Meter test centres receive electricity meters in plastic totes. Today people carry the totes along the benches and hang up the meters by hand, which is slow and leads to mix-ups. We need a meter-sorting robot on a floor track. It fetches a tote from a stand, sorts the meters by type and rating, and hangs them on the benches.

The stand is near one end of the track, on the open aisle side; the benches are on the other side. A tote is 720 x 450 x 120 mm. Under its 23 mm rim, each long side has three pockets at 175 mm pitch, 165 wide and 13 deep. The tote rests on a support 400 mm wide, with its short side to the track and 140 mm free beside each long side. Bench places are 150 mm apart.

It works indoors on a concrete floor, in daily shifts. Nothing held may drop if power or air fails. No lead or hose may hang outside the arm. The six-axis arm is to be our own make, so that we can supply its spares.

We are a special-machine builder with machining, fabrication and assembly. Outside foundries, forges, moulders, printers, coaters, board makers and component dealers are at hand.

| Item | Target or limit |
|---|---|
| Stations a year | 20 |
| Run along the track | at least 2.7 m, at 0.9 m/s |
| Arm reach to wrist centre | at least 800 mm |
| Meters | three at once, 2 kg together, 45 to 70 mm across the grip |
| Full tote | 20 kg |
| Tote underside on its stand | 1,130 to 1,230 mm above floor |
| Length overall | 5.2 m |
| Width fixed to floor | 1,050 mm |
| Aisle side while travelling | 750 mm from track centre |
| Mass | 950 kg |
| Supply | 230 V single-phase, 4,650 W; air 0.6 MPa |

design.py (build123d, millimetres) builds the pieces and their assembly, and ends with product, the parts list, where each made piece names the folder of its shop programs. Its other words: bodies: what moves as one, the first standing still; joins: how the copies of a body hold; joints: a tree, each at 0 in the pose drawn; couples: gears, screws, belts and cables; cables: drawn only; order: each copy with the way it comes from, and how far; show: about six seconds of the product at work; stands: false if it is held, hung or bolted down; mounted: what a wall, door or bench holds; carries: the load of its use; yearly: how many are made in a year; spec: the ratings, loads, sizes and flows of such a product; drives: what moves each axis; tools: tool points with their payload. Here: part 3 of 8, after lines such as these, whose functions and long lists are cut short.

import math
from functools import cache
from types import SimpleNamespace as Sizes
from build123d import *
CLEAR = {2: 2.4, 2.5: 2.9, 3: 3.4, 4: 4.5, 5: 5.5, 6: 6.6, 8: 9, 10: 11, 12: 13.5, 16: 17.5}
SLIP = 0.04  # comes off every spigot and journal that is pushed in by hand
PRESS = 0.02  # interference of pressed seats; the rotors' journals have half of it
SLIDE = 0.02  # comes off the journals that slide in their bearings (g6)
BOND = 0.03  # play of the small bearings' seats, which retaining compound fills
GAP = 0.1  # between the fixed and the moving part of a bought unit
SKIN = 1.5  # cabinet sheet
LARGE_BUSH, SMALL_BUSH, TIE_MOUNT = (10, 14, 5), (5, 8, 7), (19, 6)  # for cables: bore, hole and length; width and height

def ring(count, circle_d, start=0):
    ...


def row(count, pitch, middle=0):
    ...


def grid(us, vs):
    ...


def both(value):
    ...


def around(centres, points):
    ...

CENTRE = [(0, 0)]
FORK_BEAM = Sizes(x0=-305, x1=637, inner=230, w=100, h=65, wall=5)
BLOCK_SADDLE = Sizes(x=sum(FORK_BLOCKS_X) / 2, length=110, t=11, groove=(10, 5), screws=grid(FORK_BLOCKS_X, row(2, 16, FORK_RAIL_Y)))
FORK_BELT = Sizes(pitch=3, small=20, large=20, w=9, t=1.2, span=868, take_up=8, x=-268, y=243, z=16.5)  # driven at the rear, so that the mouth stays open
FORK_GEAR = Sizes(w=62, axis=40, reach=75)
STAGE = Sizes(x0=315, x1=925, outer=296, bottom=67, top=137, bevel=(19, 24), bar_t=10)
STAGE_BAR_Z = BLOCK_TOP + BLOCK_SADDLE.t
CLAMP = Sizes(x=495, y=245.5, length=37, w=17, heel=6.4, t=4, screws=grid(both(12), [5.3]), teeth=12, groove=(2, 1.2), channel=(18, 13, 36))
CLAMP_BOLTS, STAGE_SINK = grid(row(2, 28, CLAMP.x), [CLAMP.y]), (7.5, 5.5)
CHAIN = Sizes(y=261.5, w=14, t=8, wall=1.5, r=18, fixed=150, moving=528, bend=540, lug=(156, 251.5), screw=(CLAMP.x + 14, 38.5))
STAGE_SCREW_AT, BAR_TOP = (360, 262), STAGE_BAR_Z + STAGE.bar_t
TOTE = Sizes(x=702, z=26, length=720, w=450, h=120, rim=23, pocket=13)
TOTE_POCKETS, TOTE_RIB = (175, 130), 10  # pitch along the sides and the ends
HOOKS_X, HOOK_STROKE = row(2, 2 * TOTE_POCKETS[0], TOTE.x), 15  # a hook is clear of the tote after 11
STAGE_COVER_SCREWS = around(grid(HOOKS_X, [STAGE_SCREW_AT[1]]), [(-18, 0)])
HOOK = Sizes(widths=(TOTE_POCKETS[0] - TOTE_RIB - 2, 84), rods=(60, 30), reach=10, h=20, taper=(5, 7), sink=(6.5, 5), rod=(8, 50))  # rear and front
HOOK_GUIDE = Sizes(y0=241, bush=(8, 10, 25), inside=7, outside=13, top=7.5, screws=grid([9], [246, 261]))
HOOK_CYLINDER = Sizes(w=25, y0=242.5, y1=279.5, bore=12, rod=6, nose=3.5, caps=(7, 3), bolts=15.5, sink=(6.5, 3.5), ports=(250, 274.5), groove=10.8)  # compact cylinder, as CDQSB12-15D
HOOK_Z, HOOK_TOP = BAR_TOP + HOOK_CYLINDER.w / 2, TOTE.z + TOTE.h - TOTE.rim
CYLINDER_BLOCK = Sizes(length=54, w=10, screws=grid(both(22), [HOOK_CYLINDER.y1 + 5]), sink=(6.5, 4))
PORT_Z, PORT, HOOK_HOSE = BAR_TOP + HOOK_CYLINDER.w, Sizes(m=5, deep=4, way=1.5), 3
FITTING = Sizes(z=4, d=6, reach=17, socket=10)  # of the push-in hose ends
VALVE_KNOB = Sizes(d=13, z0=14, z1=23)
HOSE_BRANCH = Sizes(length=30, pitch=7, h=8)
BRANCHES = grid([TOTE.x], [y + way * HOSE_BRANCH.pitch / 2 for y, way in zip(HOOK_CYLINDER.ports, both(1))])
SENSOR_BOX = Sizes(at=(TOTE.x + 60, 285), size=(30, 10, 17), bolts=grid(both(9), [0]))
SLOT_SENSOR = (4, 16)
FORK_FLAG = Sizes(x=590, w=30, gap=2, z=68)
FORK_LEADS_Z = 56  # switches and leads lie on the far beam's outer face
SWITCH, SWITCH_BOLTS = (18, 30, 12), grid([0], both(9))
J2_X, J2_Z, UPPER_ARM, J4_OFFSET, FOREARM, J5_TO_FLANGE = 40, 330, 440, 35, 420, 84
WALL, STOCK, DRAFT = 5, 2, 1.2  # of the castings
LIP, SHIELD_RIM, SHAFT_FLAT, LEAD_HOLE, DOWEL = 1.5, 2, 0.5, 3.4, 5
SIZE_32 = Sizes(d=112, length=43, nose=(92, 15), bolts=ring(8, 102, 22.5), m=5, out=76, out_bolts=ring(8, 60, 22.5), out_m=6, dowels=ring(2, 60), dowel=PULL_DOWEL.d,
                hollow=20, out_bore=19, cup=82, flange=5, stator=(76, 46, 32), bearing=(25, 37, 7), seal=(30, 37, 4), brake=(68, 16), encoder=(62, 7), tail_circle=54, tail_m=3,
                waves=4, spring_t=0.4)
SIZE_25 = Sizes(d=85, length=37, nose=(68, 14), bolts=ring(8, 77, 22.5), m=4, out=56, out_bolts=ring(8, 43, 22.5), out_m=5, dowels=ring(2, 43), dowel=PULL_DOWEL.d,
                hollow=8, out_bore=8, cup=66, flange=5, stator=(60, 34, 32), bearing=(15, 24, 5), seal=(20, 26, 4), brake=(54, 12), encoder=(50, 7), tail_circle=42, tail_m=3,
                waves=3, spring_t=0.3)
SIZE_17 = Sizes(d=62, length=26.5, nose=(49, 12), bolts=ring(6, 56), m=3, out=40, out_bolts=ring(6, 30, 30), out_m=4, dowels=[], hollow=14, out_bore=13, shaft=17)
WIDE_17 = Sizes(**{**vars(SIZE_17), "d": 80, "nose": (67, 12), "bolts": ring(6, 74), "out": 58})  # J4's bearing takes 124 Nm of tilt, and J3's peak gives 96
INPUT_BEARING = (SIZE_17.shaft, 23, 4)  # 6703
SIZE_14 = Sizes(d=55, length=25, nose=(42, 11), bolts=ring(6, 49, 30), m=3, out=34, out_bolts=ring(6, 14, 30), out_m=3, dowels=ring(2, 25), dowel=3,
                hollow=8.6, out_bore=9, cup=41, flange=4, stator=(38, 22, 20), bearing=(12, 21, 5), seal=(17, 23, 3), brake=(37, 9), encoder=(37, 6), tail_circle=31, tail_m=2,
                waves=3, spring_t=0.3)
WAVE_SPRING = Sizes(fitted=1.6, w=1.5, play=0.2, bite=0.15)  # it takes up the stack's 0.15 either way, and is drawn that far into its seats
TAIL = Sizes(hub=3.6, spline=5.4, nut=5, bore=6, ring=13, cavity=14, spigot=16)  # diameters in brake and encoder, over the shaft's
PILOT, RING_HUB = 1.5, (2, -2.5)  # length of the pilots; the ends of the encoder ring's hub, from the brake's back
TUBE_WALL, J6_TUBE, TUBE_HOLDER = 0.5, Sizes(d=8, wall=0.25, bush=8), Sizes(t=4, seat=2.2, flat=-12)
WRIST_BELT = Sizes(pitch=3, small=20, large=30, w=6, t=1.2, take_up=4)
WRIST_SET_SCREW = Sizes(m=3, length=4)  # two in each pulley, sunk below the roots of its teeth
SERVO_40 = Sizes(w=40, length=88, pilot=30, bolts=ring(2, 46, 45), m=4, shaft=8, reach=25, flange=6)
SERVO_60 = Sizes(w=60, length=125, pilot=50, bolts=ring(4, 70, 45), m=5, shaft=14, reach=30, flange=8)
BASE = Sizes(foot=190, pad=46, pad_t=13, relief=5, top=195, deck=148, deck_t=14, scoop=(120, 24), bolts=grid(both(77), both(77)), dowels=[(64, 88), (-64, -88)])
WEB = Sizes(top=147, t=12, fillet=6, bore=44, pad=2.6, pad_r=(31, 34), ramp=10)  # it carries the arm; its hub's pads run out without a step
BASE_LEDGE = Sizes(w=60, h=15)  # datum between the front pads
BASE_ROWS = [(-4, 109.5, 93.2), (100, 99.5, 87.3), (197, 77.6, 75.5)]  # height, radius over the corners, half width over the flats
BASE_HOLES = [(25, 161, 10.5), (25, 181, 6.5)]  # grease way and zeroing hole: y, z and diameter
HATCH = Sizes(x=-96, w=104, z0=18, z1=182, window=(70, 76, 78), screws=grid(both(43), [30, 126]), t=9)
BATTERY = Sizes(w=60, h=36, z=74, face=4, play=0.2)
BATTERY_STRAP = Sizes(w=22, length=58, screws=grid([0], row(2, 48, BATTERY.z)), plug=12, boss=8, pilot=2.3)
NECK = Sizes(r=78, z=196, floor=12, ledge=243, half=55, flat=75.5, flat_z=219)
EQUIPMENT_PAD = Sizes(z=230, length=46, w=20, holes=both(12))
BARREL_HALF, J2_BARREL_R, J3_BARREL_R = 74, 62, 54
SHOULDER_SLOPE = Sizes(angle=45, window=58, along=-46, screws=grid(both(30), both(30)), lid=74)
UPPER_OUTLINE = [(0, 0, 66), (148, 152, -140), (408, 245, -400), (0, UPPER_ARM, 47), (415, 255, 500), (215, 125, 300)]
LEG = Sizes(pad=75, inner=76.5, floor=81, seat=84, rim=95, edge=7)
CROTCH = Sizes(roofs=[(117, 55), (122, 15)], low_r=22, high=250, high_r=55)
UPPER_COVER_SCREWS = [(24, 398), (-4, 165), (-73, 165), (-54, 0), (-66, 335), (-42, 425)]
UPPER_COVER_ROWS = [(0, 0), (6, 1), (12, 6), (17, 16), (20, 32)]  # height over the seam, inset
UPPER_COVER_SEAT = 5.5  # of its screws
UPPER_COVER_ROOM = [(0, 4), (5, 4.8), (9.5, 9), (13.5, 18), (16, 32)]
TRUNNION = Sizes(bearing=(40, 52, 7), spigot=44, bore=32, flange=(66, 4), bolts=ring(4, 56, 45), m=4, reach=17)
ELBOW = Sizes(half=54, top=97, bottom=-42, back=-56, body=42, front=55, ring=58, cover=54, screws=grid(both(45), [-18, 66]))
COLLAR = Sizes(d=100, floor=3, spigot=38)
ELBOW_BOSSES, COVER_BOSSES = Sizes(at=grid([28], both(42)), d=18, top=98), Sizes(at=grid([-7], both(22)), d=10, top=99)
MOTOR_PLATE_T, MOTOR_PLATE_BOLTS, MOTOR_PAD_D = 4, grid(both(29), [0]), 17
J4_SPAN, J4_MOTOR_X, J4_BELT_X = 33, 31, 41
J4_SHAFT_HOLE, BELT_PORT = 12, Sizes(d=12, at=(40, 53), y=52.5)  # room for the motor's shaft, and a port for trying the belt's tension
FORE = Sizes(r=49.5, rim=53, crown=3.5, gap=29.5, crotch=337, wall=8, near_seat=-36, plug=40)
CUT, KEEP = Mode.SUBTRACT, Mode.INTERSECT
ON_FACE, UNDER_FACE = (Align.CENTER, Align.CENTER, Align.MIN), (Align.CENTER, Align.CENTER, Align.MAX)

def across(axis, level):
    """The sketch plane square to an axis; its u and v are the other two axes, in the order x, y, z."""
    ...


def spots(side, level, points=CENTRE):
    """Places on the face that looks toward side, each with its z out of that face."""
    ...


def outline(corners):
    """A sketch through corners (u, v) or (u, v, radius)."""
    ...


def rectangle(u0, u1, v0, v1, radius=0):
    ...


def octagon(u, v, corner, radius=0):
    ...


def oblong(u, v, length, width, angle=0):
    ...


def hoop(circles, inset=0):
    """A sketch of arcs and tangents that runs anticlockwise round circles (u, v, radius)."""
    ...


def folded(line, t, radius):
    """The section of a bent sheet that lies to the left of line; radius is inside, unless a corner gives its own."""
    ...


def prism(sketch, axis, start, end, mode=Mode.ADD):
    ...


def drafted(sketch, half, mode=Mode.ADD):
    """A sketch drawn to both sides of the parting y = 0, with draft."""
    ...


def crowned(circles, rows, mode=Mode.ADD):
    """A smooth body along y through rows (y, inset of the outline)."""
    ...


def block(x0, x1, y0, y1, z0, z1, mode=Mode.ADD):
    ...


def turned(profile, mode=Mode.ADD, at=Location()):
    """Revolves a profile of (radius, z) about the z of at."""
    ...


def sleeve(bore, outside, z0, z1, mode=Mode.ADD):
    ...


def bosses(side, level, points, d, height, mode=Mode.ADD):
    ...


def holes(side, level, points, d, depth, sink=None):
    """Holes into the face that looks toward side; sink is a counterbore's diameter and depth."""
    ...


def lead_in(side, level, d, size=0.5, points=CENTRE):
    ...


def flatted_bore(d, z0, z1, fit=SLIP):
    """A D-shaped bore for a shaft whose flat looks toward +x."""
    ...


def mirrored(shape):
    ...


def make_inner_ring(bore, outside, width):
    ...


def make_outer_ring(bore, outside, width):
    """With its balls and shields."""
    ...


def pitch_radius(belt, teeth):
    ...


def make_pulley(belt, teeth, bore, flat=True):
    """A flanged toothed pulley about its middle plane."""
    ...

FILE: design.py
def make_fork_gearbox_input():
    with BuildPart() as sun:
        turned([(0, 6), (12, 6), (12, FORK_GEAR.reach - 30.1), (3, FORK_GEAR.reach - 30.1), (3, FORK_GEAR.reach - 12.5), (0, FORK_GEAR.reach - 12.5)])
        flatted_bore(SERVO_60.shaft, 0, SERVO_60.reach + 1, -PRESS)
    return sun.part


def guide_screws():
    return [(x + s * (rod + u), y) for x, rod in zip(HOOKS_X, HOOK.rods) for s in both(1) for u, y in HOOK_GUIDE.screws]


@cache
def make_far_stage_bar():
    t, top = STAGE.bar_t, BAR_TOP
    with BuildPart() as bar:
        block(STAGE.x0 + 2, STAGE.x1 - 5, FORK_BEAM.inner + 6, STAGE.outer - 4, STAGE_BAR_Z, top)
        holes("+z", top, BLOCK_SADDLE.screws + CLAMP_BOLTS, CLEAR[4], t, STAGE_SINK)
        holes("+z", top, STAGE_COVER_SCREWS, 4, t)
        holes("+z", top, guide_screws() + around(grid(HOOKS_X, [0]), CYLINDER_BLOCK.screws) + [STAGE_SCREW_AT], 3, t)
        holes("+z", top, BRANCHES + around([SENSOR_BOX.at], SENSOR_BOX.bolts), 3, t)
        holes("+z", top, [(CLAMP.x, CLAMP.y)], LARGE_BUSH[1], t)
    return bar.part


def make_near_stage_bar():
    return mirrored(make_far_stage_bar())


def stage_section():
    return [(STAGE.outer, STAGE.bottom), (STAGE.outer, STAGE.top - STAGE.bevel[1]), (STAGE.outer - STAGE.bevel[0], STAGE.top),
            (FORK_BEAM.inner, STAGE.top), (FORK_BEAM.inner, STAGE.top - 12)]


@cache
def make_far_stage_cover():
    with BuildPart() as cover:
        prism(folded(stage_section(), SKIN, SKIN), "x", STAGE.x0, STAGE.x1 - SKIN)
        holes("+z", STAGE.top, grid(HOOKS_X, HOOK_CYLINDER.ports[:1]), VALVE_KNOB.d + 1, SKIN)
        holes("+z", STAGE.top, STAGE_COVER_SCREWS, CLEAR[4], SKIN)
        holes("+z", STAGE.top, [STAGE_SCREW_AT], CLEAR[3], SKIN)
    return cover.part


def make_near_stage_cover():
    return mirrored(make_far_stage_cover())


def make_stage_end():
    with BuildPart() as end:
        prism(outline([(*p, 2 * SKIN) for p in stage_section()[:4]] + [(FORK_BEAM.inner, STAGE.bottom, 2 * SKIN)]), "x", *both(SKIN / 2))
    return end.part


def make_fork_flag():
    """It reaches over the fork's switches, and its leg passes in front of their faces."""
    reach = FORK_BEAM.inner + FORK_BEAM.w + SWITCH[2] + FORK_FLAG.gap - STAGE.outer
    with BuildPart() as flag:
        prism(folded([(0, 0), (reach, 0), (reach, FORK_LEADS_Z - SWITCH[0] / 2 - FORK_FLAG.z)], SKIN, SKIN), "x", *both(FORK_FLAG.w / 2))
        fillet(flag.edges().filter_by(Axis.Y).group_by(Axis.Z)[0], 3)
    return flag.part


def belt_top():
    return FORK_BELT.z + pitch_radius(FORK_BELT, FORK_BELT.large) + FORK_BELT.t / 2


def tongue_channel():
    """The hooks' lines rise in it from the chain to the stage."""
    wide, deep, bottom = CLAMP.channel
    return rectangle(*both(wide / 2), bottom - belt_top(), STAGE_BAR_Z - belt_top() + 6, 5)


def make_belt_tongue():
    """The belt's ends lie between it and the clamp, six teeth of each in the clamp's grooves."""
    high = STAGE_BAR_Z - belt_top()
    with BuildPart() as tongue:
        Box(CLAMP.length, CLAMP.w, high, align=ON_FACE)
        block(*both(CLAMP.length / 2), CLAMP.w / 2 - CLAMP.heel, CLAMP.w / 2, -FORK_BELT.t, 0)  # heel
        holes("+z", high, around([(-CLAMP.x, -CLAMP.y)], CLAMP_BOLTS), 4, 10)
        holes("-z", -FORK_BELT.t, CLAMP.screws, 3, 7.5)
        prism(tongue_channel(), "y", CLAMP.w / 2 - CLAMP.channel[1], CLAMP.w / 2, CUT)
        holes("-y", -CLAMP.w / 2, grid(both(CHAIN.screw[0] - CLAMP.x), [CHAIN.screw[1] - belt_top()]), CLEAR[3], CLAMP.w, (6.5, 4))
    return tongue.part


def clamp_outline():
    return rectangle(*both(CLAMP.length / 2), *both(CLAMP.w / 2))


def clamp_grooves():
    """Where each groove's round end has its centre."""
    return grid(row(CLAMP.teeth, FORK_BELT.pitch), [CLAMP.w / 2 - CLAMP.heel])


def make_belt_clamp():
    wide, deep = CLAMP.groove
    with BuildPart() as clamp:
        prism(clamp_outline(), "z", -CLAMP.t, 0)
        for x, y in clamp_grooves():
            prism(oblong(x, y - CLAMP.w / 2, CLAMP.w + wide, wide, 90), "z", -deep, 0, CUT)
        holes("+z", 0, CLAMP.screws, CLEAR[3], CLAMP.t)
    return clamp.part


def make_hose_chain(side):
    """A closed miniature energy chain on the beam's floor, drawn stiff with the fork out."""
    floor, (x, y) = FORK_BEAM.wall, CHAIN.lug

    def run(inset, beyond):
        low, high, end = floor + inset, floor + 2 * CHAIN.r + CHAIN.t - inset, CHAIN.bend + CHAIN.r + CHAIN.t / 2 - inset
        return folded([(CHAIN.fixed - beyond, low), (end, low), (end, high), (CHAIN.moving - beyond, high)], CHAIN.t - 2 * inset, CHAIN.r - CHAIN.t / 2 + inset - 0.5)

    with BuildPart() as chain:
        prism(run(0, 0), "y", *row(2, CHAIN.w, side * CHAIN.y))
        prism(run(CHAIN.wall, 1), "y", *row(2, CHAIN.w - 2 * CHAIN.wall, side * CHAIN.y), CUT)
        block(CHAIN.fixed, 2 * x - CHAIN.fixed, *row(2, 6, side * y), floor, floor + CHAIN.t)
        holes("-z", floor, [(x, side * y)], 3, CHAIN.t)
    return chain.part


def make_chain_end(side):
    """The moving end's bracket, on the belt tongue's outer face."""
    (x, z), face, outside = CHAIN.screw, side * (CLAMP.y + CLAMP.w / 2), side * (CHAIN.y + CHAIN.w / 2)
    with BuildPart() as end:
        block(x - 4, CHAIN.moving + 8, face, outside, z - 4, FORK_BEAM.wall + 2 * CHAIN.r - GAP / 2)
        holes("-y" if side > 0 else "+y", face, [CHAIN.screw], 3, 10)
    return end.part


def make_slot_sensor():
    with BuildPart() as sensor:
        Cylinder(SLOT_SENSOR[0] / 2, SLOT_SENSOR[1])
    return sensor.part


def cylinder_bolts():
    """The two lower ones hold it to its block."""
    return [(x, HOOK_Z + z) for z, x in grid(*2 * [row(2, HOOK_CYLINDER.bolts)])]


def make_hook_cylinder():
    """It lies on the stage bar with both ports up, and its rod points to -y."""
    size = HOOK_CYLINDER
    front, rear = size.y0 + size.caps[0], size.y1 - size.caps[1]
    with BuildPart() as body:
        prism(rectangle(*both(size.w / 2), BAR_TOP, PORT_Z, 2), "y", size.y0, size.y1)
        holes("-y", size.y0, [(0, HOOK_Z)], size.rod + GAP, size.caps[0])
        holes("-y", front, [(0, HOOK_Z)], size.bore, rear - front)
        holes("+z", PORT_Z, grid([0], size.ports), PORT.m, PORT.deep)
        holes("+z", PORT_Z, grid([0], [front + 0.5, rear - 0.5]), PORT.way, (size.w - size.bore) / 2 + 1)
        holes("-y", size.y0, cylinder_bolts(), CLEAR[3], size.y1 - size.y0, size.sink)
        holes("-y", size.y0, grid(both(size.groove), [HOOK_Z]), SLOT_SENSOR[0], size.y1 - size.y0)
    return body.part


def make_cylinder_block():
    size, face = CYLINDER_BLOCK, HOOK_CYLINDER.y1
    with BuildPart() as bar:
        block(*both(size.length / 2), face, face + size.w, BAR_TOP, BAR_TOP + size.w)
        holes("-y", face, cylinder_bolts()[:2], 3, size.w)
        holes("+z", BAR_TOP + size.w, size.screws, CLEAR[3], size.w, size.sink)
    return bar.part


def hook_face():
    return HOOK_CYLINDER.y0 - HOOK_CYLINDER.nose - HOOK_STROKE


def make_hook_piston():
    """With its rod, magnet and two bumpers."""
    size, axis = HOOK_CYLINDER, [(0, HOOK_Z)]
    front, length = size.y0 + size.caps[0], size.y1 - size.y0 - sum(size.caps) - HOOK_STROKE
    with BuildPart() as piston:
        bosses("+y", hook_face(), axis, size.rod, front - hook_face())
        bosses("+y", front, axis, size.rod + 2, length)
        bosses("+y", front + 1, axis, size.bore - GAP, length - 2)
        holes("-y", hook_face(), axis, 3, 6)
    return piston.part


def hook_outline(k):
    """Its tapered ends draw the tote's pocket onto it."""
    half, (aside, along) = HOOK.widths[k] / 2, HOOK.taper
    end = [(half, 0), (half, HOOK.reach - along), (half - aside, HOOK.reach)]
    return outline(end + [(-u, v) for u, v in end[::-1]])


def hook_bar(k):
    with BuildPart() as hook:
        prism(hook_outline(k), "y", HOOK_TOP - HOOK_Z - HOOK.h, HOOK_TOP - HOOK_Z)
        holes("+z", HOOK.reach, CENTRE, CLEAR[3], HOOK.reach, HOOK.sink)
        holes("+z", HOOK.reach, grid(both(HOOK.rods[k]), [0]), HOOK.rod[0] - PRESS, HOOK.reach)
    return hook.part


def make_locating_hook():
    """It fills the tote's rear pocket to 1 mm a side."""
    return hook_bar(0)


def make_tote_hook():
    return hook_bar(1)


def make_hook_guide():
    """Two of them carry a hook by its guide rods, so that the cylinder only pushes; the rod's axis is y."""
    size, middle = HOOK_GUIDE, HOOK_GUIDE.y0 + HOOK_GUIDE.bush[2] / 2
    with BuildPart() as guide:
        block(-size.inside, size.outside, *both(size.bush[2] / 2), BAR_TOP - HOOK_Z, size.top)
        holes("+y", size.bush[2] / 2, CENTRE, size.bush[1] - PRESS, size.bush[2])
        holes("+z", size.top, around([(0, -middle)], size.screws), CLEAR[3], HOOK_Z)
    return guide.part


def port_fitting(body):
    """It screws into a port; its hose end swivels, and here looks toward +x."""
    stub, arm = 0.5 - PORT.deep, [(0, FITTING.z)]
    with BuildPart() as fitting:
        turned([(0, stub), (PORT.m / 2, stub), (PORT.m / 2, 0), *body])
        bosses("+x", 0, arm, FITTING.d, FITTING.reach)
        holes("-z", stub, CENTRE, PORT.way + 0.5, FITTING.z + 1 - stub)
        holes("+x", FITTING.reach, arm, PORT.way, FITTING.reach, (HOOK_HOSE, FITTING.socket))
    return fitting.part


def make_flow_valve():
    """It throttles the exhaust as the hook goes out; its knob stands through the cover."""
    r, low, top = VALVE_KNOB.d / 2, VALVE_KNOB.z0, VALVE_KNOB.z1
    return port_fitting([(4.8, 0), (4.8, low), (r, low), (r, top, 2), (0, top)])


def make_hose_elbow():
    return port_fitting([(3.5, 0), (3.5, 7.8, 0.5), (0, 7.8)])

def make_hose_branch():
    """Two hose ends look toward -x and one toward +x; the ways between them run round its screw."""
    half, side, middle = HOSE_BRANCH.length / 2, HOSE_BRANCH.pitch / 2, HOSE_BRANCH.h / 2
    flank = [(-half, side + 3.3, 1), (6, side + 3.3, 3), (9, 4, 3), (half, 4, 1)]
    with BuildPart() as branch:
        prism(outline(flank + [(u, -v, r) for u, v, r in flank[::-1]]), "z", 0, HOSE_BRANCH.h)
        holes("-x", -half, grid(both(side), [middle]), PORT.way, half + 4, (HOOK_HOSE, FITTING.socket))
        holes("+x", half, [(0, middle)], HOOK_HOSE, FITTING.socket)
        block(3, half - FITTING.socket, *both(side + 1), middle - 1, middle + 1, CUT)
        holes("+z", HOSE_BRANCH.h, CENTRE, CLEAR[3], HOSE_BRANCH.h)
    return branch.part


def make_tote():
    x, y, rim = TOTE.length / 2, TOTE.w / 2, TOTE.h - TOTE.rim
    with BuildPart() as tote:
        prism(rectangle(-x, x, -y, y, 22), "z", 0, TOTE.h)
        prism(rectangle(*both(x - TOTE.pocket - 3), *both(y - TOTE.pocket - 3), 8), "z", 4, TOTE.h, CUT)
        for axis, level, pitch in zip("yx", (y, x), TOTE_POCKETS):
            for side, s in (("+", 1), ("-", -1)):
                with Locations(spots(side + axis, s * level, grid(row(3, pitch), [(rim + 26) / 2]))):
                    Box(pitch - TOTE_RIB, rim - 26, TOTE.pocket, align=UNDER_FACE, mode=CUT)
                with Locations(spots(side + axis, s * level, grid([u for middle in both(pitch) for u in row(5, (pitch - 6) / 5, middle)], [rim + TOTE.rim / 2]))):
                    Box((pitch - 6) / 5 - 4, TOTE.rim - 8, TOTE.pocket, align=UNDER_FACE, mode=CUT)
    return tote.part


# ---------------------------------------------------------------- joint cartridges: the output face is z = 0
def stations(size):
    """Where the parts of a cartridge begin, from the reducer backward."""
    width, back = size.bearing[2], -size.length
    stator = back - LIP - width - 1
    bearing = stator - size.stator[2] - 1
    brake = bearing - width - LIP
    encoder = brake - size.brake[1]
    return Sizes(back=back, seat=back - size.flange, stator=stator, front_bearing=back - LIP - WAVE_SPRING.fitted - width, bearing=bearing,
                 brake=brake, encoder=encoder, ring=encoder + RING_HUB[0], nut=encoder + RING_HUB[1], end=encoder - size.encoder[1],
                 nose=back + round(0.3 * size.length), shaft=size.bearing[0] - 1)


def output_t(size):
    return round(0.38 * size.length)


def roller_track(size, play):
    r, z, half = size.out / 2, -0.22 * size.length, 0.09 * size.length + play
    return [(r - half, z), (r, z - half), (r + half, z), (r, z + half)]


def make_reducer_case(size):
    """Circular spline and the crossed roller bearing's outer ring."""
    with BuildPart() as case:
        r, nose, back = (size.d - SLIP) / 2, size.nose[0] / 2, -size.length
        turned([(0, -1), (nose, -1), (nose, -size.nose[1]), (r, -size.nose[1]), (r, back + 0.5), (r - 0.5, back), (0, back)])
        sleeve(0, size.out + GAP, back, 0, CUT)
        sleeve(0, size.out + 5, -2.5, 0, CUT)
        turned(roller_track(size, 0), CUT)
        holes("+z", 0, size.bolts, CLEAR[size.m], size.length)
    return case.part


def make_reducer_rollers(size):
    with BuildPart() as rollers:
        turned(roller_track(size, 0))
    return rollers.part


def make_reducer_seal(size):
    with BuildPart() as seal:
        sleeve(size.out, size.out + 5, -2.5, -1)
    return seal.part


def make_reducer_output(size):
    """Output flange, inner ring and flexspline."""
    with BuildPart() as output:
        sleeve(size.out_bore + SLIP, size.out, 2.5 - size.length, 0)
        sleeve(0, size.out - 2, -size.length, -output_t(size), CUT)
        turned(roller_track(size, GAP / 2), CUT)
        holes("+z", 0, size.out_bolts, size.out_m, output_t(size))
        if size.dowels:
            holes("+z", 0, size.dowels, size.dowel, 8)
    return output.part


def make_wave_generator(size):
    at = stations(size)
    with BuildPart() as generator:
        sleeve(0, size.out - 2 - GAP, at.back + size.seal[2] + 0.5, at.nose)
        sleeve(0, size.seal[0], at.back, at.nose)
        flatted_bore(at.shaft, at.back, at.nose)
    return generator.part


def input_bearings():
    return [-SIZE_17.length, -output_t(SIZE_17) - INPUT_BEARING[2]]


def make_belt_unit_case(size):
    """Its back wall carries one of the input shaft's two sealed bearings."""
    rear = input_bearings()[0]
    with BuildPart() as case:
        add(make_reducer_case(size))
        sleeve(INPUT_BEARING[1], size.out + 1, rear, rear + INPUT_BEARING[2])
    return case.part


def make_belt_unit_output(size):
    """Its flange carries the other."""
    rear, front = input_bearings()
    with BuildPart() as output:
        add(make_reducer_output(size))
        sleeve(INPUT_BEARING[1], size.out - 1, front, front + INPUT_BEARING[2])
        sleeve(0, size.out + 1, rear, rear + INPUT_BEARING[2] + 0.5, CUT)
    return output.part


def make_input_generator(pulley_z):
    """The wave generator of a belt-driven unit, on its hollow input shaft with the bearings' inner rings."""
    size, end, (bore, outside, width) = SIZE_17, -pulley_z - WRIST_BELT.w / 2 - 1.3, INPUT_BEARING
    with BuildPart() as generator:
        sleeve(size.hollow, size.out - 2 - GAP, width + 0.5 - size.length, width + 7 - size.length)
        sleeve(size.hollow, size.shaft, end, -output_t(size) - GAP)
        for z in input_bearings():
            add(Pos(0, 0, z) * make_inner_ring(bore, outside, width - GAP))
        block(size.shaft / 2 - SHAFT_FLAT, size.shaft, *both(size.shaft), end, end + WRIST_BELT.w + 2.6, CUT)
    return generator.part


def wrist_set_screws(shaft):
    """One bears on the shaft's flat, and one a quarter turn from it."""
    top = shaft / 2 + WRIST_SET_SCREW.length
    return spots("+x", top - SHAFT_FLAT) + spots("+y", top)


def wrist_pulley(teeth, bore):
    r = pitch_radius(WRIST_BELT, teeth)
    add(make_pulley(WRIST_BELT, teeth, bore))
    for side in ("+x", "+y"):
        holes(side, r, CENTRE, WRIST_SET_SCREW.m, r)


def make_wrist_input_pulley():
    with BuildPart() as pulley:
        wrist_pulley(WRIST_BELT.large, SIZE_17.shaft)
    return pulley.part


def make_wrist_motor_pulley():
    """It has no front flange, so that it slides into the slack belt as the motor goes in."""
    with BuildPart() as pulley:
        wrist_pulley(WRIST_BELT.small, SERVO_40.shaft)
        split(bisect_by=Plane.XY.offset(WRIST_BELT.w / 2 + 0.2), keep=Keep.BOTTOM)
    return pulley.part


def motor_cup(size):
    """It holds the fixed bearing, and its rim centres the brake."""
    at, outside, width, stator_r = stations(size), size.bearing[1] + BOND, size.bearing[2], (size.stator[0] + SLIP) / 2
    flange_r, cup_r, lip_r, stop = size.d / 2 - 0.25, (size.cup - SLIP) / 2, outside / 2 - 1.5, at.bearing + 1
    brake_r, rim = size.brake[0] / 2, at.brake - PILOT
    with BuildPart() as cup:
        turned([(stator_r + 1, at.back), (flange_r, at.back), (flange_r, at.seat), (cup_r, at.seat), (cup_r, rim + 0.5), (cup_r - 0.5, rim), (brake_r, rim), (brake_r, at.brake),
                (lip_r, at.brake), (lip_r, at.bearing - width), (outside / 2, at.bearing - width), (outside / 2, at.bearing - 0.3), (outside / 2 + 0.3, at.bearing),
                (stator_r - 1.5, at.bearing), (stator_r - 1.5, stop), (stator_r, stop), (stator_r, at.back - SHIELD_RIM), (stator_r + 1, at.back - SHIELD_RIM)])
        holes("+z", at.back, size.bolts, CLEAR[size.m], size.flange)
        holes("-z", at.brake, ring(3, size.tail_circle), size.tail_m, width + LIP)
        holes("-z", at.brake, [(-size.tail_circle / 2, 0)], LEAD_HOLE, width + LIP)
    return cup.part


def bearing_shield(size):
    """It is clamped between the reducer and the cup. The front bearing slides in it on a wave spring; its seal keeps the gear's grease from motor and brake."""
    at, bore_r = stations(size), (size.bearing[1] + SLIDE) / 2
    rim_r, hub_r, lip_r, end = size.stator[0] / 2 + 1, bore_r + 3, bore_r - WAVE_SPRING.w - WAVE_SPRING.play, at.stator + 0.5
    seal_r, front = (size.seal[1] - PRESS) / 2, at.back + size.seal[2]
    with BuildPart() as shield:
        turned([(lip_r, at.back), (seal_r, at.back), (seal_r, front - 0.3), (seal_r + 0.3, front), (seal_r + 2, front), (seal_r + 2, at.back),
                (rim_r, at.back), (rim_r, at.back - SHIELD_RIM + 0.3), (rim_r - 0.3, at.back - SHIELD_RIM), (hub_r, at.back - SHIELD_RIM),
                (hub_r, end), (bore_r + 0.3, end), (bore_r, end + 0.3), (bore_r, at.back - LIP), (lip_r, at.back - LIP)])
    return shield.part


def ball_row(size, play):
    """The balls of a rotor's bearing run in a groove of its inner ring; drawn as one row"""
    bore, outside, width = size.bearing
    with BuildPart() as balls:
        with Locations((0, 0, width / 2)):
            Torus((bore + outside) / 4, 0.15 * (outside - bore) + play)
    return balls.part


def make_rotor_inner_ring(size):
    with BuildPart() as inner:
        add(make_inner_ring(*size.bearing))
        add(ball_row(size, SLIDE), mode=CUT)
    return inner.part


def make_rotor_outer_ring(size):
    with BuildPart() as outer:
        add(make_outer_ring(*size.bearing))
        add(ball_row(size, 0))
    return outer.part


def make_wave_spring(size):
    """It lies between the shield's lip and the front bearing's outer ring."""
    spring, t = WAVE_SPRING, size.spring_t
    outer, middle, rise = size.bearing[1] / 2 - spring.play, stations(size).back - LIP - (spring.fitted + t) / 2, (spring.fitted - t) / 2 + spring.bite
    with BuildLine() as edges:
        for r in (outer, outer - spring.w):
            Spline(*[(u, v, middle + rise * math.cos(k * math.pi / 4)) for k, (u, v) in enumerate(ring(8 * size.waves, 2 * r))], periodic=True)
    with BuildPart() as washer:
        add(Solid.extrude(Face.make_surface_from_curves(*edges.edges()), (0, 0, t)))
    return washer.part


def rotor_shaft(size):
    """A nut on its tail clamps encoder ring, brake hub and rear bearing against the shoulder."""
    at, journal = stations(size), (size.bearing[0] + PRESS / 2) / 2
    end, seat, bore, front, rear = at.shaft / 2, size.bearing[0] / 2 + 1.25, size.hollow / 2, at.front_bearing, at.bearing - size.bearing[2] + 0.7
    with BuildPart() as shaft:
        turned([(bore, at.nose), (end - 0.3, at.nose), (end, at.nose - 0.3), (end, at.back - 0.5), (journal, at.back - 1), (journal, front), (seat, front),
                (seat, at.bearing), (journal, at.bearing), (journal, rear), (end, rear - 0.5), (end, at.end + 0.3), (end - 0.3, at.end), (bore, at.end)])
        for z0, z1 in ((at.back, at.nose), (at.end, at.brake)):
            block(end - SHAFT_FLAT, seat, *both(seat), z0, z1, CUT)
    return shaft.part


def cable_tube(d, wall, tail, front):
    """It keeps the leads off the fast shaft round it."""
    with BuildPart() as liner:
        sleeve(d - 2 * wall, d, tail, front)
    return liner.part


def make_j6_tube_holder():
    """It lies under the brake's screws and holds the J6 tube still; the leads leave by its rounded mouth."""
    face, r, bore, seat = stations(SIZE_14).end, SIZE_14.encoder[0] / 2, J6_TUBE.d / 2 - J6_TUBE.wall, (J6_TUBE.d + BOND) / 2
    back, stop = face - TUBE_HOLDER.t, face - TUBE_HOLDER.seat
    with BuildPart() as holder:
        turned([(9, face), (r, face), (r, back), (bore + 1.5, back), (bore + 0.4, back + 0.5), (bore, back + 1.5),
                (bore, stop), (seat, stop), (seat, face - 0.5), (9, face - 0.5)])
        block(-r, TUBE_HOLDER.flat, *both(r), back, face, CUT)  # clear of the encoder's socket
        holes("+z", face, ring(3, SIZE_14.tail_circle), CLEAR[SIZE_14.tail_m], TUBE_HOLDER.t)
    return holder.part


def make_stator(size):
    at, (outside, bore, length) = stations(size), size.stator
    with BuildPart() as stator:
        sleeve(bore, outside, at.stator - length, at.stator)
        chamfer(stator.edges().filter_by(GeomType.CIRCLE), 0.5)
        holes("+z", at.stator, ring(12, (outside + bore) / 2, 15), (outside - bore) / 4, 1.5)  # between the coils
    return stator.part


def make_rotor(size):
    at = stations(size)
    with BuildPart() as rotor:
        sleeve(size.bearing[0] + 2.5 + SLIP, size.stator[1] - 1, at.stator - size.stator[2] + 2, at.stator - 2)
    return rotor.part


def tail_holes(size, z0, z1):
    holes("+z", z1, ring(3, size.tail_circle), CLEAR[size.tail_m], z1 - z0)
    holes("+z", z1, [(-size.tail_circle / 2, 0)], LEAD_HOLE, z1 - z0)


def make_brake_body(size):
    at = stations(size)
    with BuildPart() as brake:
        sleeve(at.shaft + TAIL.bore, size.brake[0] - SLIP, at.encoder, at.brake)
        sleeve(0, size.tail_circle - 5, at.brake - 4 - GAP, at.brake - 2 + GAP, CUT)
        holes("-z", at.encoder, CENTRE, at.shaft + TAIL.spigot, PILOT + 2 * GAP)  # it centres the encoder
        tail_holes(size, at.encoder, at.brake)
    return brake.part


def brake_spline(size, play=0):
    shaft = stations(size).shaft
    with BuildSketch() as spline:
        with PolarLocations(0, 3):
            Rectangle(2 * shaft, 4 + play)
        Circle((shaft + TAIL.spline + play) / 2, mode=KEEP)
        Circle((shaft + TAIL.hub + play) / 2)
    return spline.face()


def make_brake_hub(size):
    """It stands on the rear bearing's inner ring, and spaces the encoder ring from it."""
    at = stations(size)
    with BuildPart() as hub:
        sleeve(0, at.shaft + TAIL.hub, at.ring, at.brake + LIP)
        prism(brake_spline(size), "z", at.ring, at.brake)
        flatted_bore(at.shaft, at.ring, at.brake)
        holes("+z", at.brake + LIP, CENTRE, at.shaft + SLIP, LIP + 0.5)
    return hub.part


def make_brake_disc(size):
    """It floats on the hub's splines, so that the brake's own plates set its gap."""
    at = stations(size)
    with BuildPart() as disc:
        sleeve(0, size.tail_circle - 6, at.brake - 4, at.brake - 2)
        prism(brake_spline(size, SLIP), "z", at.encoder, at.brake, CUT)
    return disc.part


def make_encoder_head(size):
    at = stations(size)
    with BuildPart() as head:
        sleeve(at.shaft + TAIL.bore, size.encoder[0], at.end, at.encoder)
        sleeve(0, at.shaft + TAIL.spigot - SLIP, at.encoder, at.encoder + PILOT)
        sleeve(0, at.shaft + TAIL.cavity, at.end + 1.6, at.encoder + PILOT, CUT)
        tail_holes(size, at.end, at.encoder)
        block(-size.tail_circle / 2 - 2.5, -size.tail_circle / 2 + 2.5, 4, 10, at.end - 3, at.end)  # keyed socket
    return head.part


def make_encoder_ring(size):
    at = stations(size)
    with BuildPart() as magnet:
        sleeve(0, at.shaft + TAIL.ring, at.end + 2, at.encoder - 0.5)
        sleeve(0, at.shaft + TAIL.nut, at.nut, at.ring)
        sleeve(0, at.shaft + TAIL.bore, at.end, at.nut, CUT)
        flatted_bore(at.shaft, at.end, at.ring)
    return magnet.part


def make_lock_nut(size):
    """A tubular spanner turns it through the encoder's bore."""
    at = stations(size)
    with BuildPart() as nut:
        sleeve(at.shaft, at.shaft + TAIL.nut, at.end, at.nut)
        with Locations((0, 0, at.end)), PolarLocations(at.shaft / 2, 4, 45):
            Box(2 * TAIL.nut, 2, 1, align=ON_FACE, mode=CUT)
    return nut.part


def hollow_trunnion(size):
    """A hollow stub axle; its flange stands on z = 0."""
    journal, spigot, bore, end = (size.bearing[0] - SLIDE) / 2, (size.spigot - SLIP) / 2, size.bore / 2, -size.reach
    step = end + size.bearing[2] + 0.5  # the reducer alone locates the joint along its axis
    with BuildPart() as trunnion:
        turned([(bore + 1, size.flange[1]), (size.flange[0] / 2, size.flange[1]), (size.flange[0] / 2, 0), (spigot, 0), (spigot, step + 0.5), (spigot - 0.5, step),
                (journal, step), (journal, end + 0.5), (journal - 0.5, end), (bore + 0.5, end), (bore, end + 0.5), (bore, size.flange[1] - 1)])
        holes("+z", size.flange[1], size.bolts, CLEAR[size.m], size.flange[1])
    return trunnion.part


def make_motor_plate():
    with BuildPart() as plate:
        prism(outline([(-20, -20, 2), (20, -20, 2), (35, -6, 4), (35, 6, 4), (20, 20, 2), (-20, 20, 2), (-35, 6, 4), (-35, -6, 4)]), "z", 0, MOTOR_PLATE_T)
        holes("+z", MOTOR_PLATE_T, CENTRE, SERVO_40.pilot + 0.3, MOTOR_PLATE_T)
        holes("+z", MOTOR_PLATE_T, SERVO_40.bolts, SERVO_40.m, MOTOR_PLATE_T)
        for u, v in MOTOR_PLATE_BOLTS:  # the slots slacken and tension the belt
            prism(oblong(u, v, CLEAR[4] + WRIST_BELT.take_up, CLEAR[4], 90), "z", 0, MOTOR_PLATE_T, CUT)
    return plate.part


# ---------------------------------------------------------------- arm: base
@cache
def base_form(inset):
    """A bulging cone with four leaning flats and a scoop over each bolt."""
    low, high = BASE_ROWS[0][0], BASE_ROWS[-1][0]
    with BuildSketch() as cone:
        with BuildLine():
            flank = Spline(*[(r - inset, z) for z, r, half in BASE_ROWS])
            Polyline(flank @ 1, (0, high), (0, low), flank @ 0)
        make_face()
    with BuildSketch() as flats:
        with BuildLine():
            right = Spline(*[(half - inset, z) for z, r, half in BASE_ROWS])
            left = Spline(*[(inset - half, z) for z, r, half in BASE_ROWS])
            Line(right @ 0, left @ 0)
            Line(right @ 1, left @ 1)
        make_face()
    with BuildPart() as form:
        revolve(Plane.XZ * cone.face(), Axis.Z)
        for axis in "xy":
            prism(flats.face(), axis, *both(BASE.foot), KEEP)
        with Locations(spots("+z", low, ring(4, 2 * BASE.scoop[0], 45))):
            Cone(BASE.scoop[1] + inset - 2, BASE.scoop[1] + inset + 2, high - low, align=ON_FACE, mode=CUT)
    return form.part


def hatch_outline(bottom):
    half = HATCH.w / 2
    return outline([(-half - 2, bottom), (half + 2, bottom), (half - 2, HATCH.z1, 34), (2 - half, HATCH.z1, 34)])


@cache
def base_skin():
    half, inner = BASE.foot / 2, BASE.foot / 2 - BASE.pad
    with BuildPart() as skin:
        add(base_form(0))
        pad = outline([(inner, inner), (half, inner, 3), (half, half - 9, 3), (half - 9, half, 3), (inner, half, 3)])
        for turn in range(0, 360, 90):
            extrude(Pos(0, 0, BASE_ROWS[0][0]) * Rot(0, 0, turn) * pad, BASE.pad_t - BASE_ROWS[0][0], taper=DRAFT)
        extrude(across("z", BASE_ROWS[0][0]) * rectangle(inner, half, *both(BASE_LEDGE.w / 2), 3), BASE_LEDGE.h - BASE_ROWS[0][0], taper=DRAFT)
        with BuildPart(mode=Mode.PRIVATE) as boss:
            prism(hatch_outline(BASE_ROWS[0][0]), "x", HATCH.x - 6, -50)
            prism(outline([(HATCH.x - 5.5, -5), (0, -5), (0, BASE.top), (HATCH.x - 1.5, BASE.top)]), "y", *both(HATCH.w), KEEP)
        add(boss.part)
        block(*both(BASE.foot), *both(BASE.foot), -10, -STOCK, CUT)
    return skin.part


@cache
def base_room():
    (wide, high, middle), top, under, (lower_r, upper_r) = HATCH.window, WEB.top, WEB.top - WEB.t, WEB.pad_r
    with BuildPart() as room:
        add(base_form(WALL + 1))
        block(*both(BASE.foot), *both(BASE.foot), under, top, CUT)
        for level in (under, top):
            fillet(room.edges().filter_by_position(Axis.Z, level - GAP, level + GAP), WEB.fillet)
        for z0, z1 in ((12, under - WEB.fillet - 1), (top + WEB.fillet + 1, HATCH.z1 - 8)):
            prism(rectangle(*both(wide / 2 - 2), z0, z1, 9), "x", HATCH.x + WALL, -50)
        prism(rectangle(*both(wide / 2), *row(2, high, middle), 12), "x", HATCH.x - 8, -50)
        turned([(0, under - WEB.pad), (lower_r, under - WEB.pad), (lower_r + WEB.ramp, under), (upper_r + WEB.ramp, top), (upper_r, top + WEB.pad), (0, top + WEB.pad)], CUT)
        sleeve(0, WEB.bore, under - WEB.pad, top + WEB.pad)
    return room.part


def make_base():
    with BuildPart() as base:
        add(base_skin())
        add(base_room(), mode=CUT)
        block(HATCH.x, BASE.foot, *both(BASE.foot), 0, BASE.top, KEEP)
        for u, v in ((BASE.foot, BASE.foot / 2 - BASE.pad - 1), (BASE.foot / 2 - BASE.pad - 1, BASE.foot)):
            block(*both(u), *both(v), 0, BASE.relief, CUT)
        holes("+z", BASE.top, CENTRE, 48, BASE.top, (84, BASE.top - BASE.deck))
        holes("+z", BASE.deck - BASE.deck_t, CENTRE, 76, 4)
        holes("+z", BASE.deck, SIZE_32.out_bolts, CLEAR[SIZE_32.out_m], BASE.deck_t)
        holes("+z", BASE.deck, SIZE_32.dowels, SIZE_32.dowel, BASE.deck_t)
        holes("+z", BASE.pad_t, BASE.bolts, CLEAR[10], BASE.pad_t)
        holes("-z", 0, BASE.dowels, 6, 8)
        holes("-x", HATCH.x, HATCH.screws, 4, 26)
        for y, z, d in BASE_HOLES:
            holes("+x", BASE.foot / 2, [(y, z)], d, 35)
    return base.part


def battery_outline(play=0):
    return rectangle(*both(BATTERY.w / 2 + play), *row(2, BATTERY.h + 2 * play, BATTERY.z), 3)


def make_battery_cover():
    with BuildPart() as cover:
        prism(hatch_outline(HATCH.z0), "x", -HATCH.t, 0)
        fillet(cover.faces().sort_by(Axis.X)[0].edges(), 3)
        prism(rectangle(*both(HATCH.w / 2 - 3), 52, 96, 4), "x", -HATCH.t - 8, -HATCH.t)
        prism(rectangle(*both(HATCH.window[0] / 2), HATCH.z0 + 5, HATCH.z1 - 10, 18), "x", 3 - HATCH.t, 0, CUT)
        prism(battery_outline(BATTERY.play), "x", -HATCH.t - 5, 0, CUT)
        bosses("+x", 3 - HATCH.t, BATTERY_STRAP.screws, BATTERY_STRAP.boss, BATTERY.face + HATCH.t - 3)
        holes("+x", BATTERY.face, BATTERY_STRAP.screws, BATTERY_STRAP.pilot, 9)
        holes("-x", -HATCH.t, HATCH.screws, CLEAR[4], HATCH.t, (8, 4))
    return cover.part


def make_battery():
    with BuildPart() as battery:
        prism(battery_outline(), "x", -HATCH.t - 5, BATTERY.face)
    return battery.part


def make_battery_strap():
    """It holds the battery in the cover's pocket; the plug passes through it."""
    size, front = BATTERY_STRAP, BATTERY.face + SKIN
    with BuildPart() as strap:
        prism(rectangle(*both(size.w / 2), *row(2, size.length, BATTERY.z), 5), "x", BATTERY.face, front)
        holes("+x", front, [(0, BATTERY.z)], size.plug + 1, SKIN)
        holes("+x", front, size.screws, CLEAR[3], SKIN)
    return strap.part


# ---------------------------------------------------------------- arm: shoulder
def shoulder_back():
    """The middle of the sloping back, which runs into the barrel; z looks out of it."""
    return Pos(J2_X, 0, J2_Z) * Rot(0, -SHOULDER_SLOPE.angle, 0) * Pos(SHOULDER_SLOPE.along, 0, J2_BARREL_R - 10)


def lid_seat():
    return shoulder_back() * Pos(0, 0, 9)


def lid_clearance(middle=0):
    return rectangle(*row(2, SHOULDER_SLOPE.lid + 10, middle), *row(2, SHOULDER_SLOPE.lid + 10), 6.5)


def barrel(radius, half, at=Location()):
    lean = half * math.tan(math.radians(DRAFT))
    turned([(0, -half), (radius - lean, -half), (radius, 0), (radius - lean, half), (0, half)], at=at * Rot(-90, 0, 0) * Rot(0, 0, 90))


def shoulder_side(inset, bottom):
    """The neck's outline seen along J2."""
    low, high = [(shoulder_back() * Pos(u, 0, -inset)).position for u in (-90, 40)]
    return outline([(low.X, bottom), (NECK.r + 5, bottom), (NECK.r + 5, J2_Z), (high.X, high.Z), (low.X, low.Z)])


def neck_form(inset, bottom):
    with BuildPart() as neck:
        bosses("+z", bottom - 5, CENTRE, 2 * (NECK.r - inset), 200)
        drafted(shoulder_side(inset, bottom), NECK.r + 1, KEEP)
        for s in both(1):
            half, ledge = NECK.half - inset, NECK.ledge - inset
            prism(outline([(s * half, ledge + 0.5, 4), (s * 90, ledge - 0.5), (s * 90, 400), (s * half, 400)]), "x", -90, 90, CUT)
    return neck.part


@cache
def shoulder_skin():
    with BuildPart() as skin:
        add(neck_form(0, NECK.z - STOCK - 1.5))
        for s in both(1):
            prism(outline([(s * NECK.flat, NECK.flat_z), (s * 80, NECK.flat_z - 4), (s * 80, 260), (s * NECK.flat, 260)]), "x", -40, 40, CUT)
        extrude(across("y", WALL - NECK.r) * oblong(0, EQUIPMENT_PAD.z, EQUIPMENT_PAD.length, EQUIPMENT_PAD.w), WALL, taper=3)
        barrel(J2_BARREL_R, BARREL_HALF, Pos(J2_X, 0, J2_Z))
        drafted(rectangle(70, NECK.r + 7, NECK.z - STOCK, NECK.z + 26, 2), 20)  # stop lug
        with BuildPart(mode=Mode.PRIVATE) as seat:
            extrude(shoulder_back() * Pos(0, 0, -4) * octagon(*[SHOULDER_SLOPE.lid / 2 + 3] * 2, 6), 18, taper=DRAFT)
            extrude(lid_seat() * (across("x", -50) * outline([(-45, -14), (45, -14), (45, STOCK), (0, STOCK + 1), (-45, STOCK)])), 100, mode=KEEP)
        add(seat.part)
    return skin.part


@cache
def shoulder_room():
    seat = LEG.pad + stations(SIZE_32).seat
    with BuildPart() as room:
        add(neck_form(WALL + 1, NECK.z + NECK.floor - 1))
        bosses("+y", seat - 12, [(J2_X, J2_Z)], 2 * J2_BARREL_R - 3, 70, CUT)
        bosses("-y", seat - 12, [(J2_X, J2_Z)], 2 * (J2_BARREL_R - WALL - 2), seat - 12 + BARREL_HALF - 10)
        bosses("+y", 0, [(J2_X, J2_Z)], SIZE_32.cup - 2 * STOCK, BARREL_HALF)
        bosses("+y", seat + STOCK, [(J2_X, J2_Z)], SIZE_32.d - 2 * STOCK, BARREL_HALF - seat - STOCK)
        bosses("-y", 0, [(J2_X, J2_Z)], TRUNNION.bearing[1] - 7, BARREL_HALF)
        bosses("+z", NECK.z - 6, CENTRE, SIZE_32.cup - 2 * STOCK, 30)
        with Locations(shoulder_back()):
            Cylinder(SHOULDER_SLOPE.window / 2, 30)
    return room.part


def barrel_seats(size, at):
    """The drive's seat from +y and the trunnion bearing's from -y."""
    seat, (_, outside, width) = LEG.pad + stations(size).seat, TRUNNION.bearing
    holes("+y", BARREL_HALF, [at], size.cup + 1, BARREL_HALF - seat + 13, (size.d, BARREL_HALF - seat))
    holes("+y", seat, around([at], size.bolts), size.m, 13)
    holes("-y", -BARREL_HALF, [at], outside - 4, 11, (outside - PRESS, width))
    lead_in("+y", BARREL_HALF, size.d, points=[at])
    lead_in("-y", -BARREL_HALF, outside, points=[at])


def make_shoulder():
    with BuildPart() as shoulder:
        add(shoulder_skin())
        add(shoulder_room(), mode=CUT)
        block(-100, 100, -100, 100, NECK.z - 10, NECK.z, CUT)
        holes("-z", NECK.z, CENTRE, SIZE_32.cup, NECK.floor + 2)
        lead_in("-z", NECK.z, SIZE_32.cup)
        holes("-z", NECK.z, SIZE_32.bolts, SIZE_32.m, NECK.floor + 2)
        barrel_seats(SIZE_32, (J2_X, J2_Z))
        holes("-y", -NECK.r, grid(EQUIPMENT_PAD.holes, [EQUIPMENT_PAD.z]), 6, 11)
        extrude(lid_seat() * lid_clearance(), 6, mode=CUT)
        with Locations(lid_seat()):
            with Locations(SHOULDER_SLOPE.screws):
                Cylinder(2, 17, align=UNDER_FACE, mode=CUT)
    return shoulder.part


def make_shoulder_lid():
    with BuildPart() as lid:
        prism(rectangle(*both(SHOULDER_SLOPE.lid / 2), *both(SHOULDER_SLOPE.lid / 2), 7), "z", 0, SKIN)
        holes("+z", SKIN, SHOULDER_SLOPE.screws, CLEAR[4], SKIN)
    return lid.part


# ---------------------------------------------------------------- arm: upper arm
@cache
def fork_gaps(grow, slopes=2):
    """The room between the legs at both ends; the lower crotch rises toward the back in two slopes, to pass over the shoulder."""
    half, high = LEG.inner + grow, CROTCH.high - grow
    with BuildPart() as gaps:
        for (middle, angle), mode in zip(CROTCH.roofs[-slopes:], (Mode.ADD, KEEP)):
            slope = math.tan(math.radians(angle))
            low = middle + grow * math.hypot(1, slope) - 100 * slope
            lower = outline([(-half, -420), (half, -420), (half, low, CROTCH.low_r + grow), (-half, low, CROTCH.low_r + grow)])
            extrude(across("x", 100) * lower, 200 * math.hypot(1, slope), dir=(-1, 0, slope), mode=mode)
        prism(outline([(-half, high, CROTCH.high_r + grow), (half, high, CROTCH.high_r + grow), (half, 560), (-half, 560)]), "x", -100, 100)
    return gaps.part


@cache
def upper_arm_skin():
    with BuildPart() as skin:
        prism(hoop(UPPER_OUTLINE), "y", *both(LEG.rim + STOCK))
        add(fork_gaps(0), mode=CUT)
        edge = across("y", 0) * hoop(UPPER_OUTLINE).outer_wire()
        rims = [e for e in skin.edges() if all(abs((e @ t).Y) < LEG.inner + 0.1 and edge.distance_to(((e @ t).X, 0, (e @ t).Z)) < 0.01 for t in (0, 0.5, 1))]
        fillet([e for e in rims if fork_gaps(0).distance_to(e @ 0.5) < 0.01], LEG.edge)
        for z, size in ((0, SIZE_32), (UPPER_ARM, SIZE_25)):
            bosses("-y", LEG.floor, [(0, z)], size.out - 2, LEG.floor - LEG.pad + 1.5)
    return skin.part


@cache
def upper_arm_room():
    """The core follows only the crotch's flat slope, so that the bridge's rounded nose is solid and its box is closed."""
    with BuildPart() as room:
        prism(hoop(UPPER_OUTLINE, WALL), "y", *both(LEG.rim + STOCK))
        add(fork_gaps(LEG.floor - LEG.inner, slopes=1), mode=CUT)
        for z, size in ((0, SIZE_32), (UPPER_ARM, SIZE_25)):
            bosses("+y", LEG.floor, [(0, z)], size.out - 2, LEG.seat - LEG.floor + 1.5, CUT)
            bosses("-y", -LEG.floor, [(0, z)], TRUNNION.flange[0], LEG.seat - LEG.floor + 1.5, CUT)
        for s in both(1):
            for lug in cover_lugs(UPPER_OUTLINE, UPPER_COVER_SCREWS, 9):
                prism(lug, "y", s * (LEG.rim - 6), s * (LEG.rim + STOCK), CUT)
    return room.part


def cover_lugs(circles, screws, width):
    """A lug from each cover screw out to the nearest wall."""
    edge, lugs = hoop(circles).outer_wire(), []
    for u, v in screws:
        out = edge.closest_points(Vertex(u, v, 0))[0] - Vector(u, v)
        lugs.append(oblong(u + out.X / 2, v + out.Y / 2, out.length + width, width, math.degrees(math.atan2(out.Y, out.X))))
    return lugs


def make_upper_arm():
    with BuildPart() as arm:
        add(upper_arm_skin())
        add(upper_arm_room(), mode=CUT)
        block(-100, 100, *both(LEG.rim), -100, UPPER_ARM + 100, KEEP)
        for z, size in ((0, SIZE_32), (UPPER_ARM, SIZE_25)):
            holes("+y", LEG.pad, [(0, z)], size.out, 3)
            holes("-y", LEG.seat, [(0, z)], size.out, 3)
            holes("+y", -LEG.seat, [(0, z)], TRUNNION.flange[0] + 2, 3)
            holes("+y", LEG.seat, around([(0, z)], size.out_bolts), CLEAR[size.out_m], LEG.seat - LEG.pad)
            holes("+y", LEG.seat, around([(0, z)], size.dowels), size.dowel, LEG.seat - LEG.pad)
            holes("-y", -LEG.seat, [(0, z)], TRUNNION.spigot, LEG.seat - LEG.inner)
            lead_in("-y", -LEG.seat, TRUNNION.spigot, points=[(0, z)])
            holes("-y", -LEG.seat, around([(0, z)], TRUNNION.bolts), TRUNNION.m, LEG.seat - LEG.inner)
        holes("+y", LEG.rim, UPPER_COVER_SCREWS, 4, 9)
        holes("-y", -LEG.rim, UPPER_COVER_SCREWS, 4, 9)
    return arm.part


@cache
def upper_cover_skin():
    """The far cover, from its seam toward +y."""
    with BuildPart() as skin:
        crowned(UPPER_OUTLINE, [(-STOCK, -0.2), *UPPER_COVER_ROWS])
    return skin.part


@cache
def upper_cover_room():
    with BuildPart() as room:
        crowned(UPPER_OUTLINE, [(-4, UPPER_COVER_ROOM[0][1] - 0.3), *UPPER_COVER_ROOM])
        for lug in cover_lugs(UPPER_OUTLINE, UPPER_COVER_SCREWS, 15):
            extrude(across("y", 20) * lug, 25, taper=2, mode=CUT)
    return room.part


@cache
def make_far_arm_cover():
    with BuildPart() as cover:
        add(upper_cover_skin())
        add(upper_cover_room(), mode=CUT)
        block(-100, 100, -5, 0, -100, UPPER_ARM + 100, CUT)
        holes("+y", 20, UPPER_COVER_SCREWS, CLEAR[4], 20, (9, 20 - UPPER_COVER_SEAT))
    return cover.part


def make_near_arm_cover():
    return mirrored(make_far_arm_cover())


# ---------------------------------------------------------------- arm: elbow
def elbow_section(inset, top=ELBOW.top, bottom=ELBOW.bottom):
    half, top, bottom = ELBOW.half - inset, top - inset, bottom + inset
    return outline([(-half, bottom + 1.5, 20 - inset), (0, bottom), (half, bottom + 1.5, 20 - inset), (half, top - 1.5, 24 - inset), (0, top), (-half, top - 1.5, 24 - inset)])


def elbow_window():
    top, bottom = ELBOW.top - WALL - 1, ELBOW.bottom + 12
    return outline([(-38, bottom + 1, 12), (0, bottom), (38, bottom + 1, 12), (38, top - 1, 14), (0, top), (-38, top - 1, 14)])


def elbow_form(inset, back):
    body = ELBOW.body - inset
    with BuildPart() as form:
        prism(elbow_section(inset), "x", back - 1, ELBOW.body + 1)
        drafted(outline([(back, -60), (-inset, -60), (body, -10), (body, ELBOW.top + 1 - inset, 9), (back, ELBOW.top + 1 - inset)]), ELBOW.half + 1, KEEP)
    return form.part


@cache
def elbow_skin():
    with BuildPart() as skin:
        add(elbow_form(0, ELBOW.back - STOCK - 1))
        barrel(J3_BARREL_R + 1, BARREL_HALF)
        turned([(0, 20), (ELBOW.ring - 6, 20), (ELBOW.ring, 34, 20), (ELBOW.ring, ELBOW.front - 4, 6), (COLLAR.d / 2 - 4, ELBOW.front + 5), (0, ELBOW.front + 5)],
               at=spots("+x", 0, [(0, J4_OFFSET)])[0] * Rot(0, 0, -90))
        drafted(rectangle(39, 62, 1, 21, 4), 72)  # stop lugs
        (x, y), r = ELBOW_BOSSES.at[0], ELBOW_BOSSES.d / 2
        with BuildPart(mode=Mode.PRIVATE) as saddle:  # the two equipment bosses run together across the parting
            prism(hoop([(x, -y, r), (x + 1.5, 0, r), (x, y, r), (x - 1.5, 0, r)]), "z", J4_OFFSET + J4_SPAN, ELBOW_BOSSES.top + 1)
            drafted(rectangle(0, ELBOW.front, J4_OFFSET, ELBOW_BOSSES.top), ELBOW.half, KEEP)
        add(saddle.part)
        drafted(rectangle(-100, ELBOW.front + STOCK + 1.2, -100, 150), BARREL_HALF + 1, KEEP)
    return skin.part


@cache
def elbow_room():
    seat, wall = LEG.pad + stations(SIZE_25).seat, ELBOW.front - FORE.wall
    with BuildPart() as room:
        add(elbow_form(WALL, ELBOW.back + 8))
        bosses("-x", wall, [(0, J4_OFFSET)], 2 * (ELBOW.ring - 8), 20)
        bosses("+y", seat - 10, CENTRE, 2 * J3_BARREL_R - 10, 60, CUT)
        bosses("-y", seat - 10, CENTRE, 2 * (J3_BARREL_R - 7.5), seat - 10 + BARREL_HALF - 10)
        bosses("+y", 0, CENTRE, SIZE_25.cup - 2 * STOCK, BARREL_HALF)
        bosses("+y", seat + STOCK, CENTRE, SIZE_25.d - 2 * STOCK, BARREL_HALF - seat - STOCK)
        bosses("-y", 0, CENTRE, TRUNNION.bearing[1] - 7, BARREL_HALF)
        bosses("+x", wall - 1, [(0, J4_OFFSET)], COLLAR.spigot - 2 * STOCK, 14)
        for u, v in around([(0, J4_OFFSET + J4_SPAN)], MOTOR_PLATE_BOLTS):
            prism(oblong(1.15 * u, v, 22, 12), "x", J4_MOTOR_X + MOTOR_PLATE_T - 1.5, wall, CUT)
        prism(elbow_window(), "x", ELBOW.back - 5, ELBOW.back + 12)
    return room.part

def make_elbow():
    wall, j4, pads = ELBOW.front - FORE.wall, [(0, J4_OFFSET)], around([(0, J4_OFFSET + J4_SPAN)], MOTOR_PLATE_BOLTS)
    with BuildPart() as elbow:
        add(elbow_skin())
        add(elbow_room(), mode=CUT)
        block(ELBOW.back, ELBOW.front, -80, 80, -60, 100, KEEP)
        barrel_seats(SIZE_25, (0, 0))
        holes("+x", ELBOW.front, j4, COLLAR.spigot, FORE.wall + 1)
        lead_in("+x", ELBOW.front, COLLAR.spigot, points=j4)
        holes("+x", ELBOW.front, around(j4, WIDE_17.bolts), WIDE_17.m, FORE.wall + 1)
        holes("+x", ELBOW.front, [(0, J4_OFFSET + J4_SPAN)], J4_SHAFT_HOLE, FORE.wall + 1)
        holes("+y", ELBOW.ring, [BELT_PORT.at], BELT_PORT.d, 15)
        holes("+z", ELBOW_BOSSES.top, ELBOW_BOSSES.at, 4, 7)
        holes("+x", J4_MOTOR_X + MOTOR_PLATE_T, pads, MOTOR_PAD_D, 3)
        holes("-x", J4_MOTOR_X + MOTOR_PLATE_T, pads, 4, 11)
        holes("-x", ELBOW.back, ELBOW.screws, 4, 11)
    return elbow.part
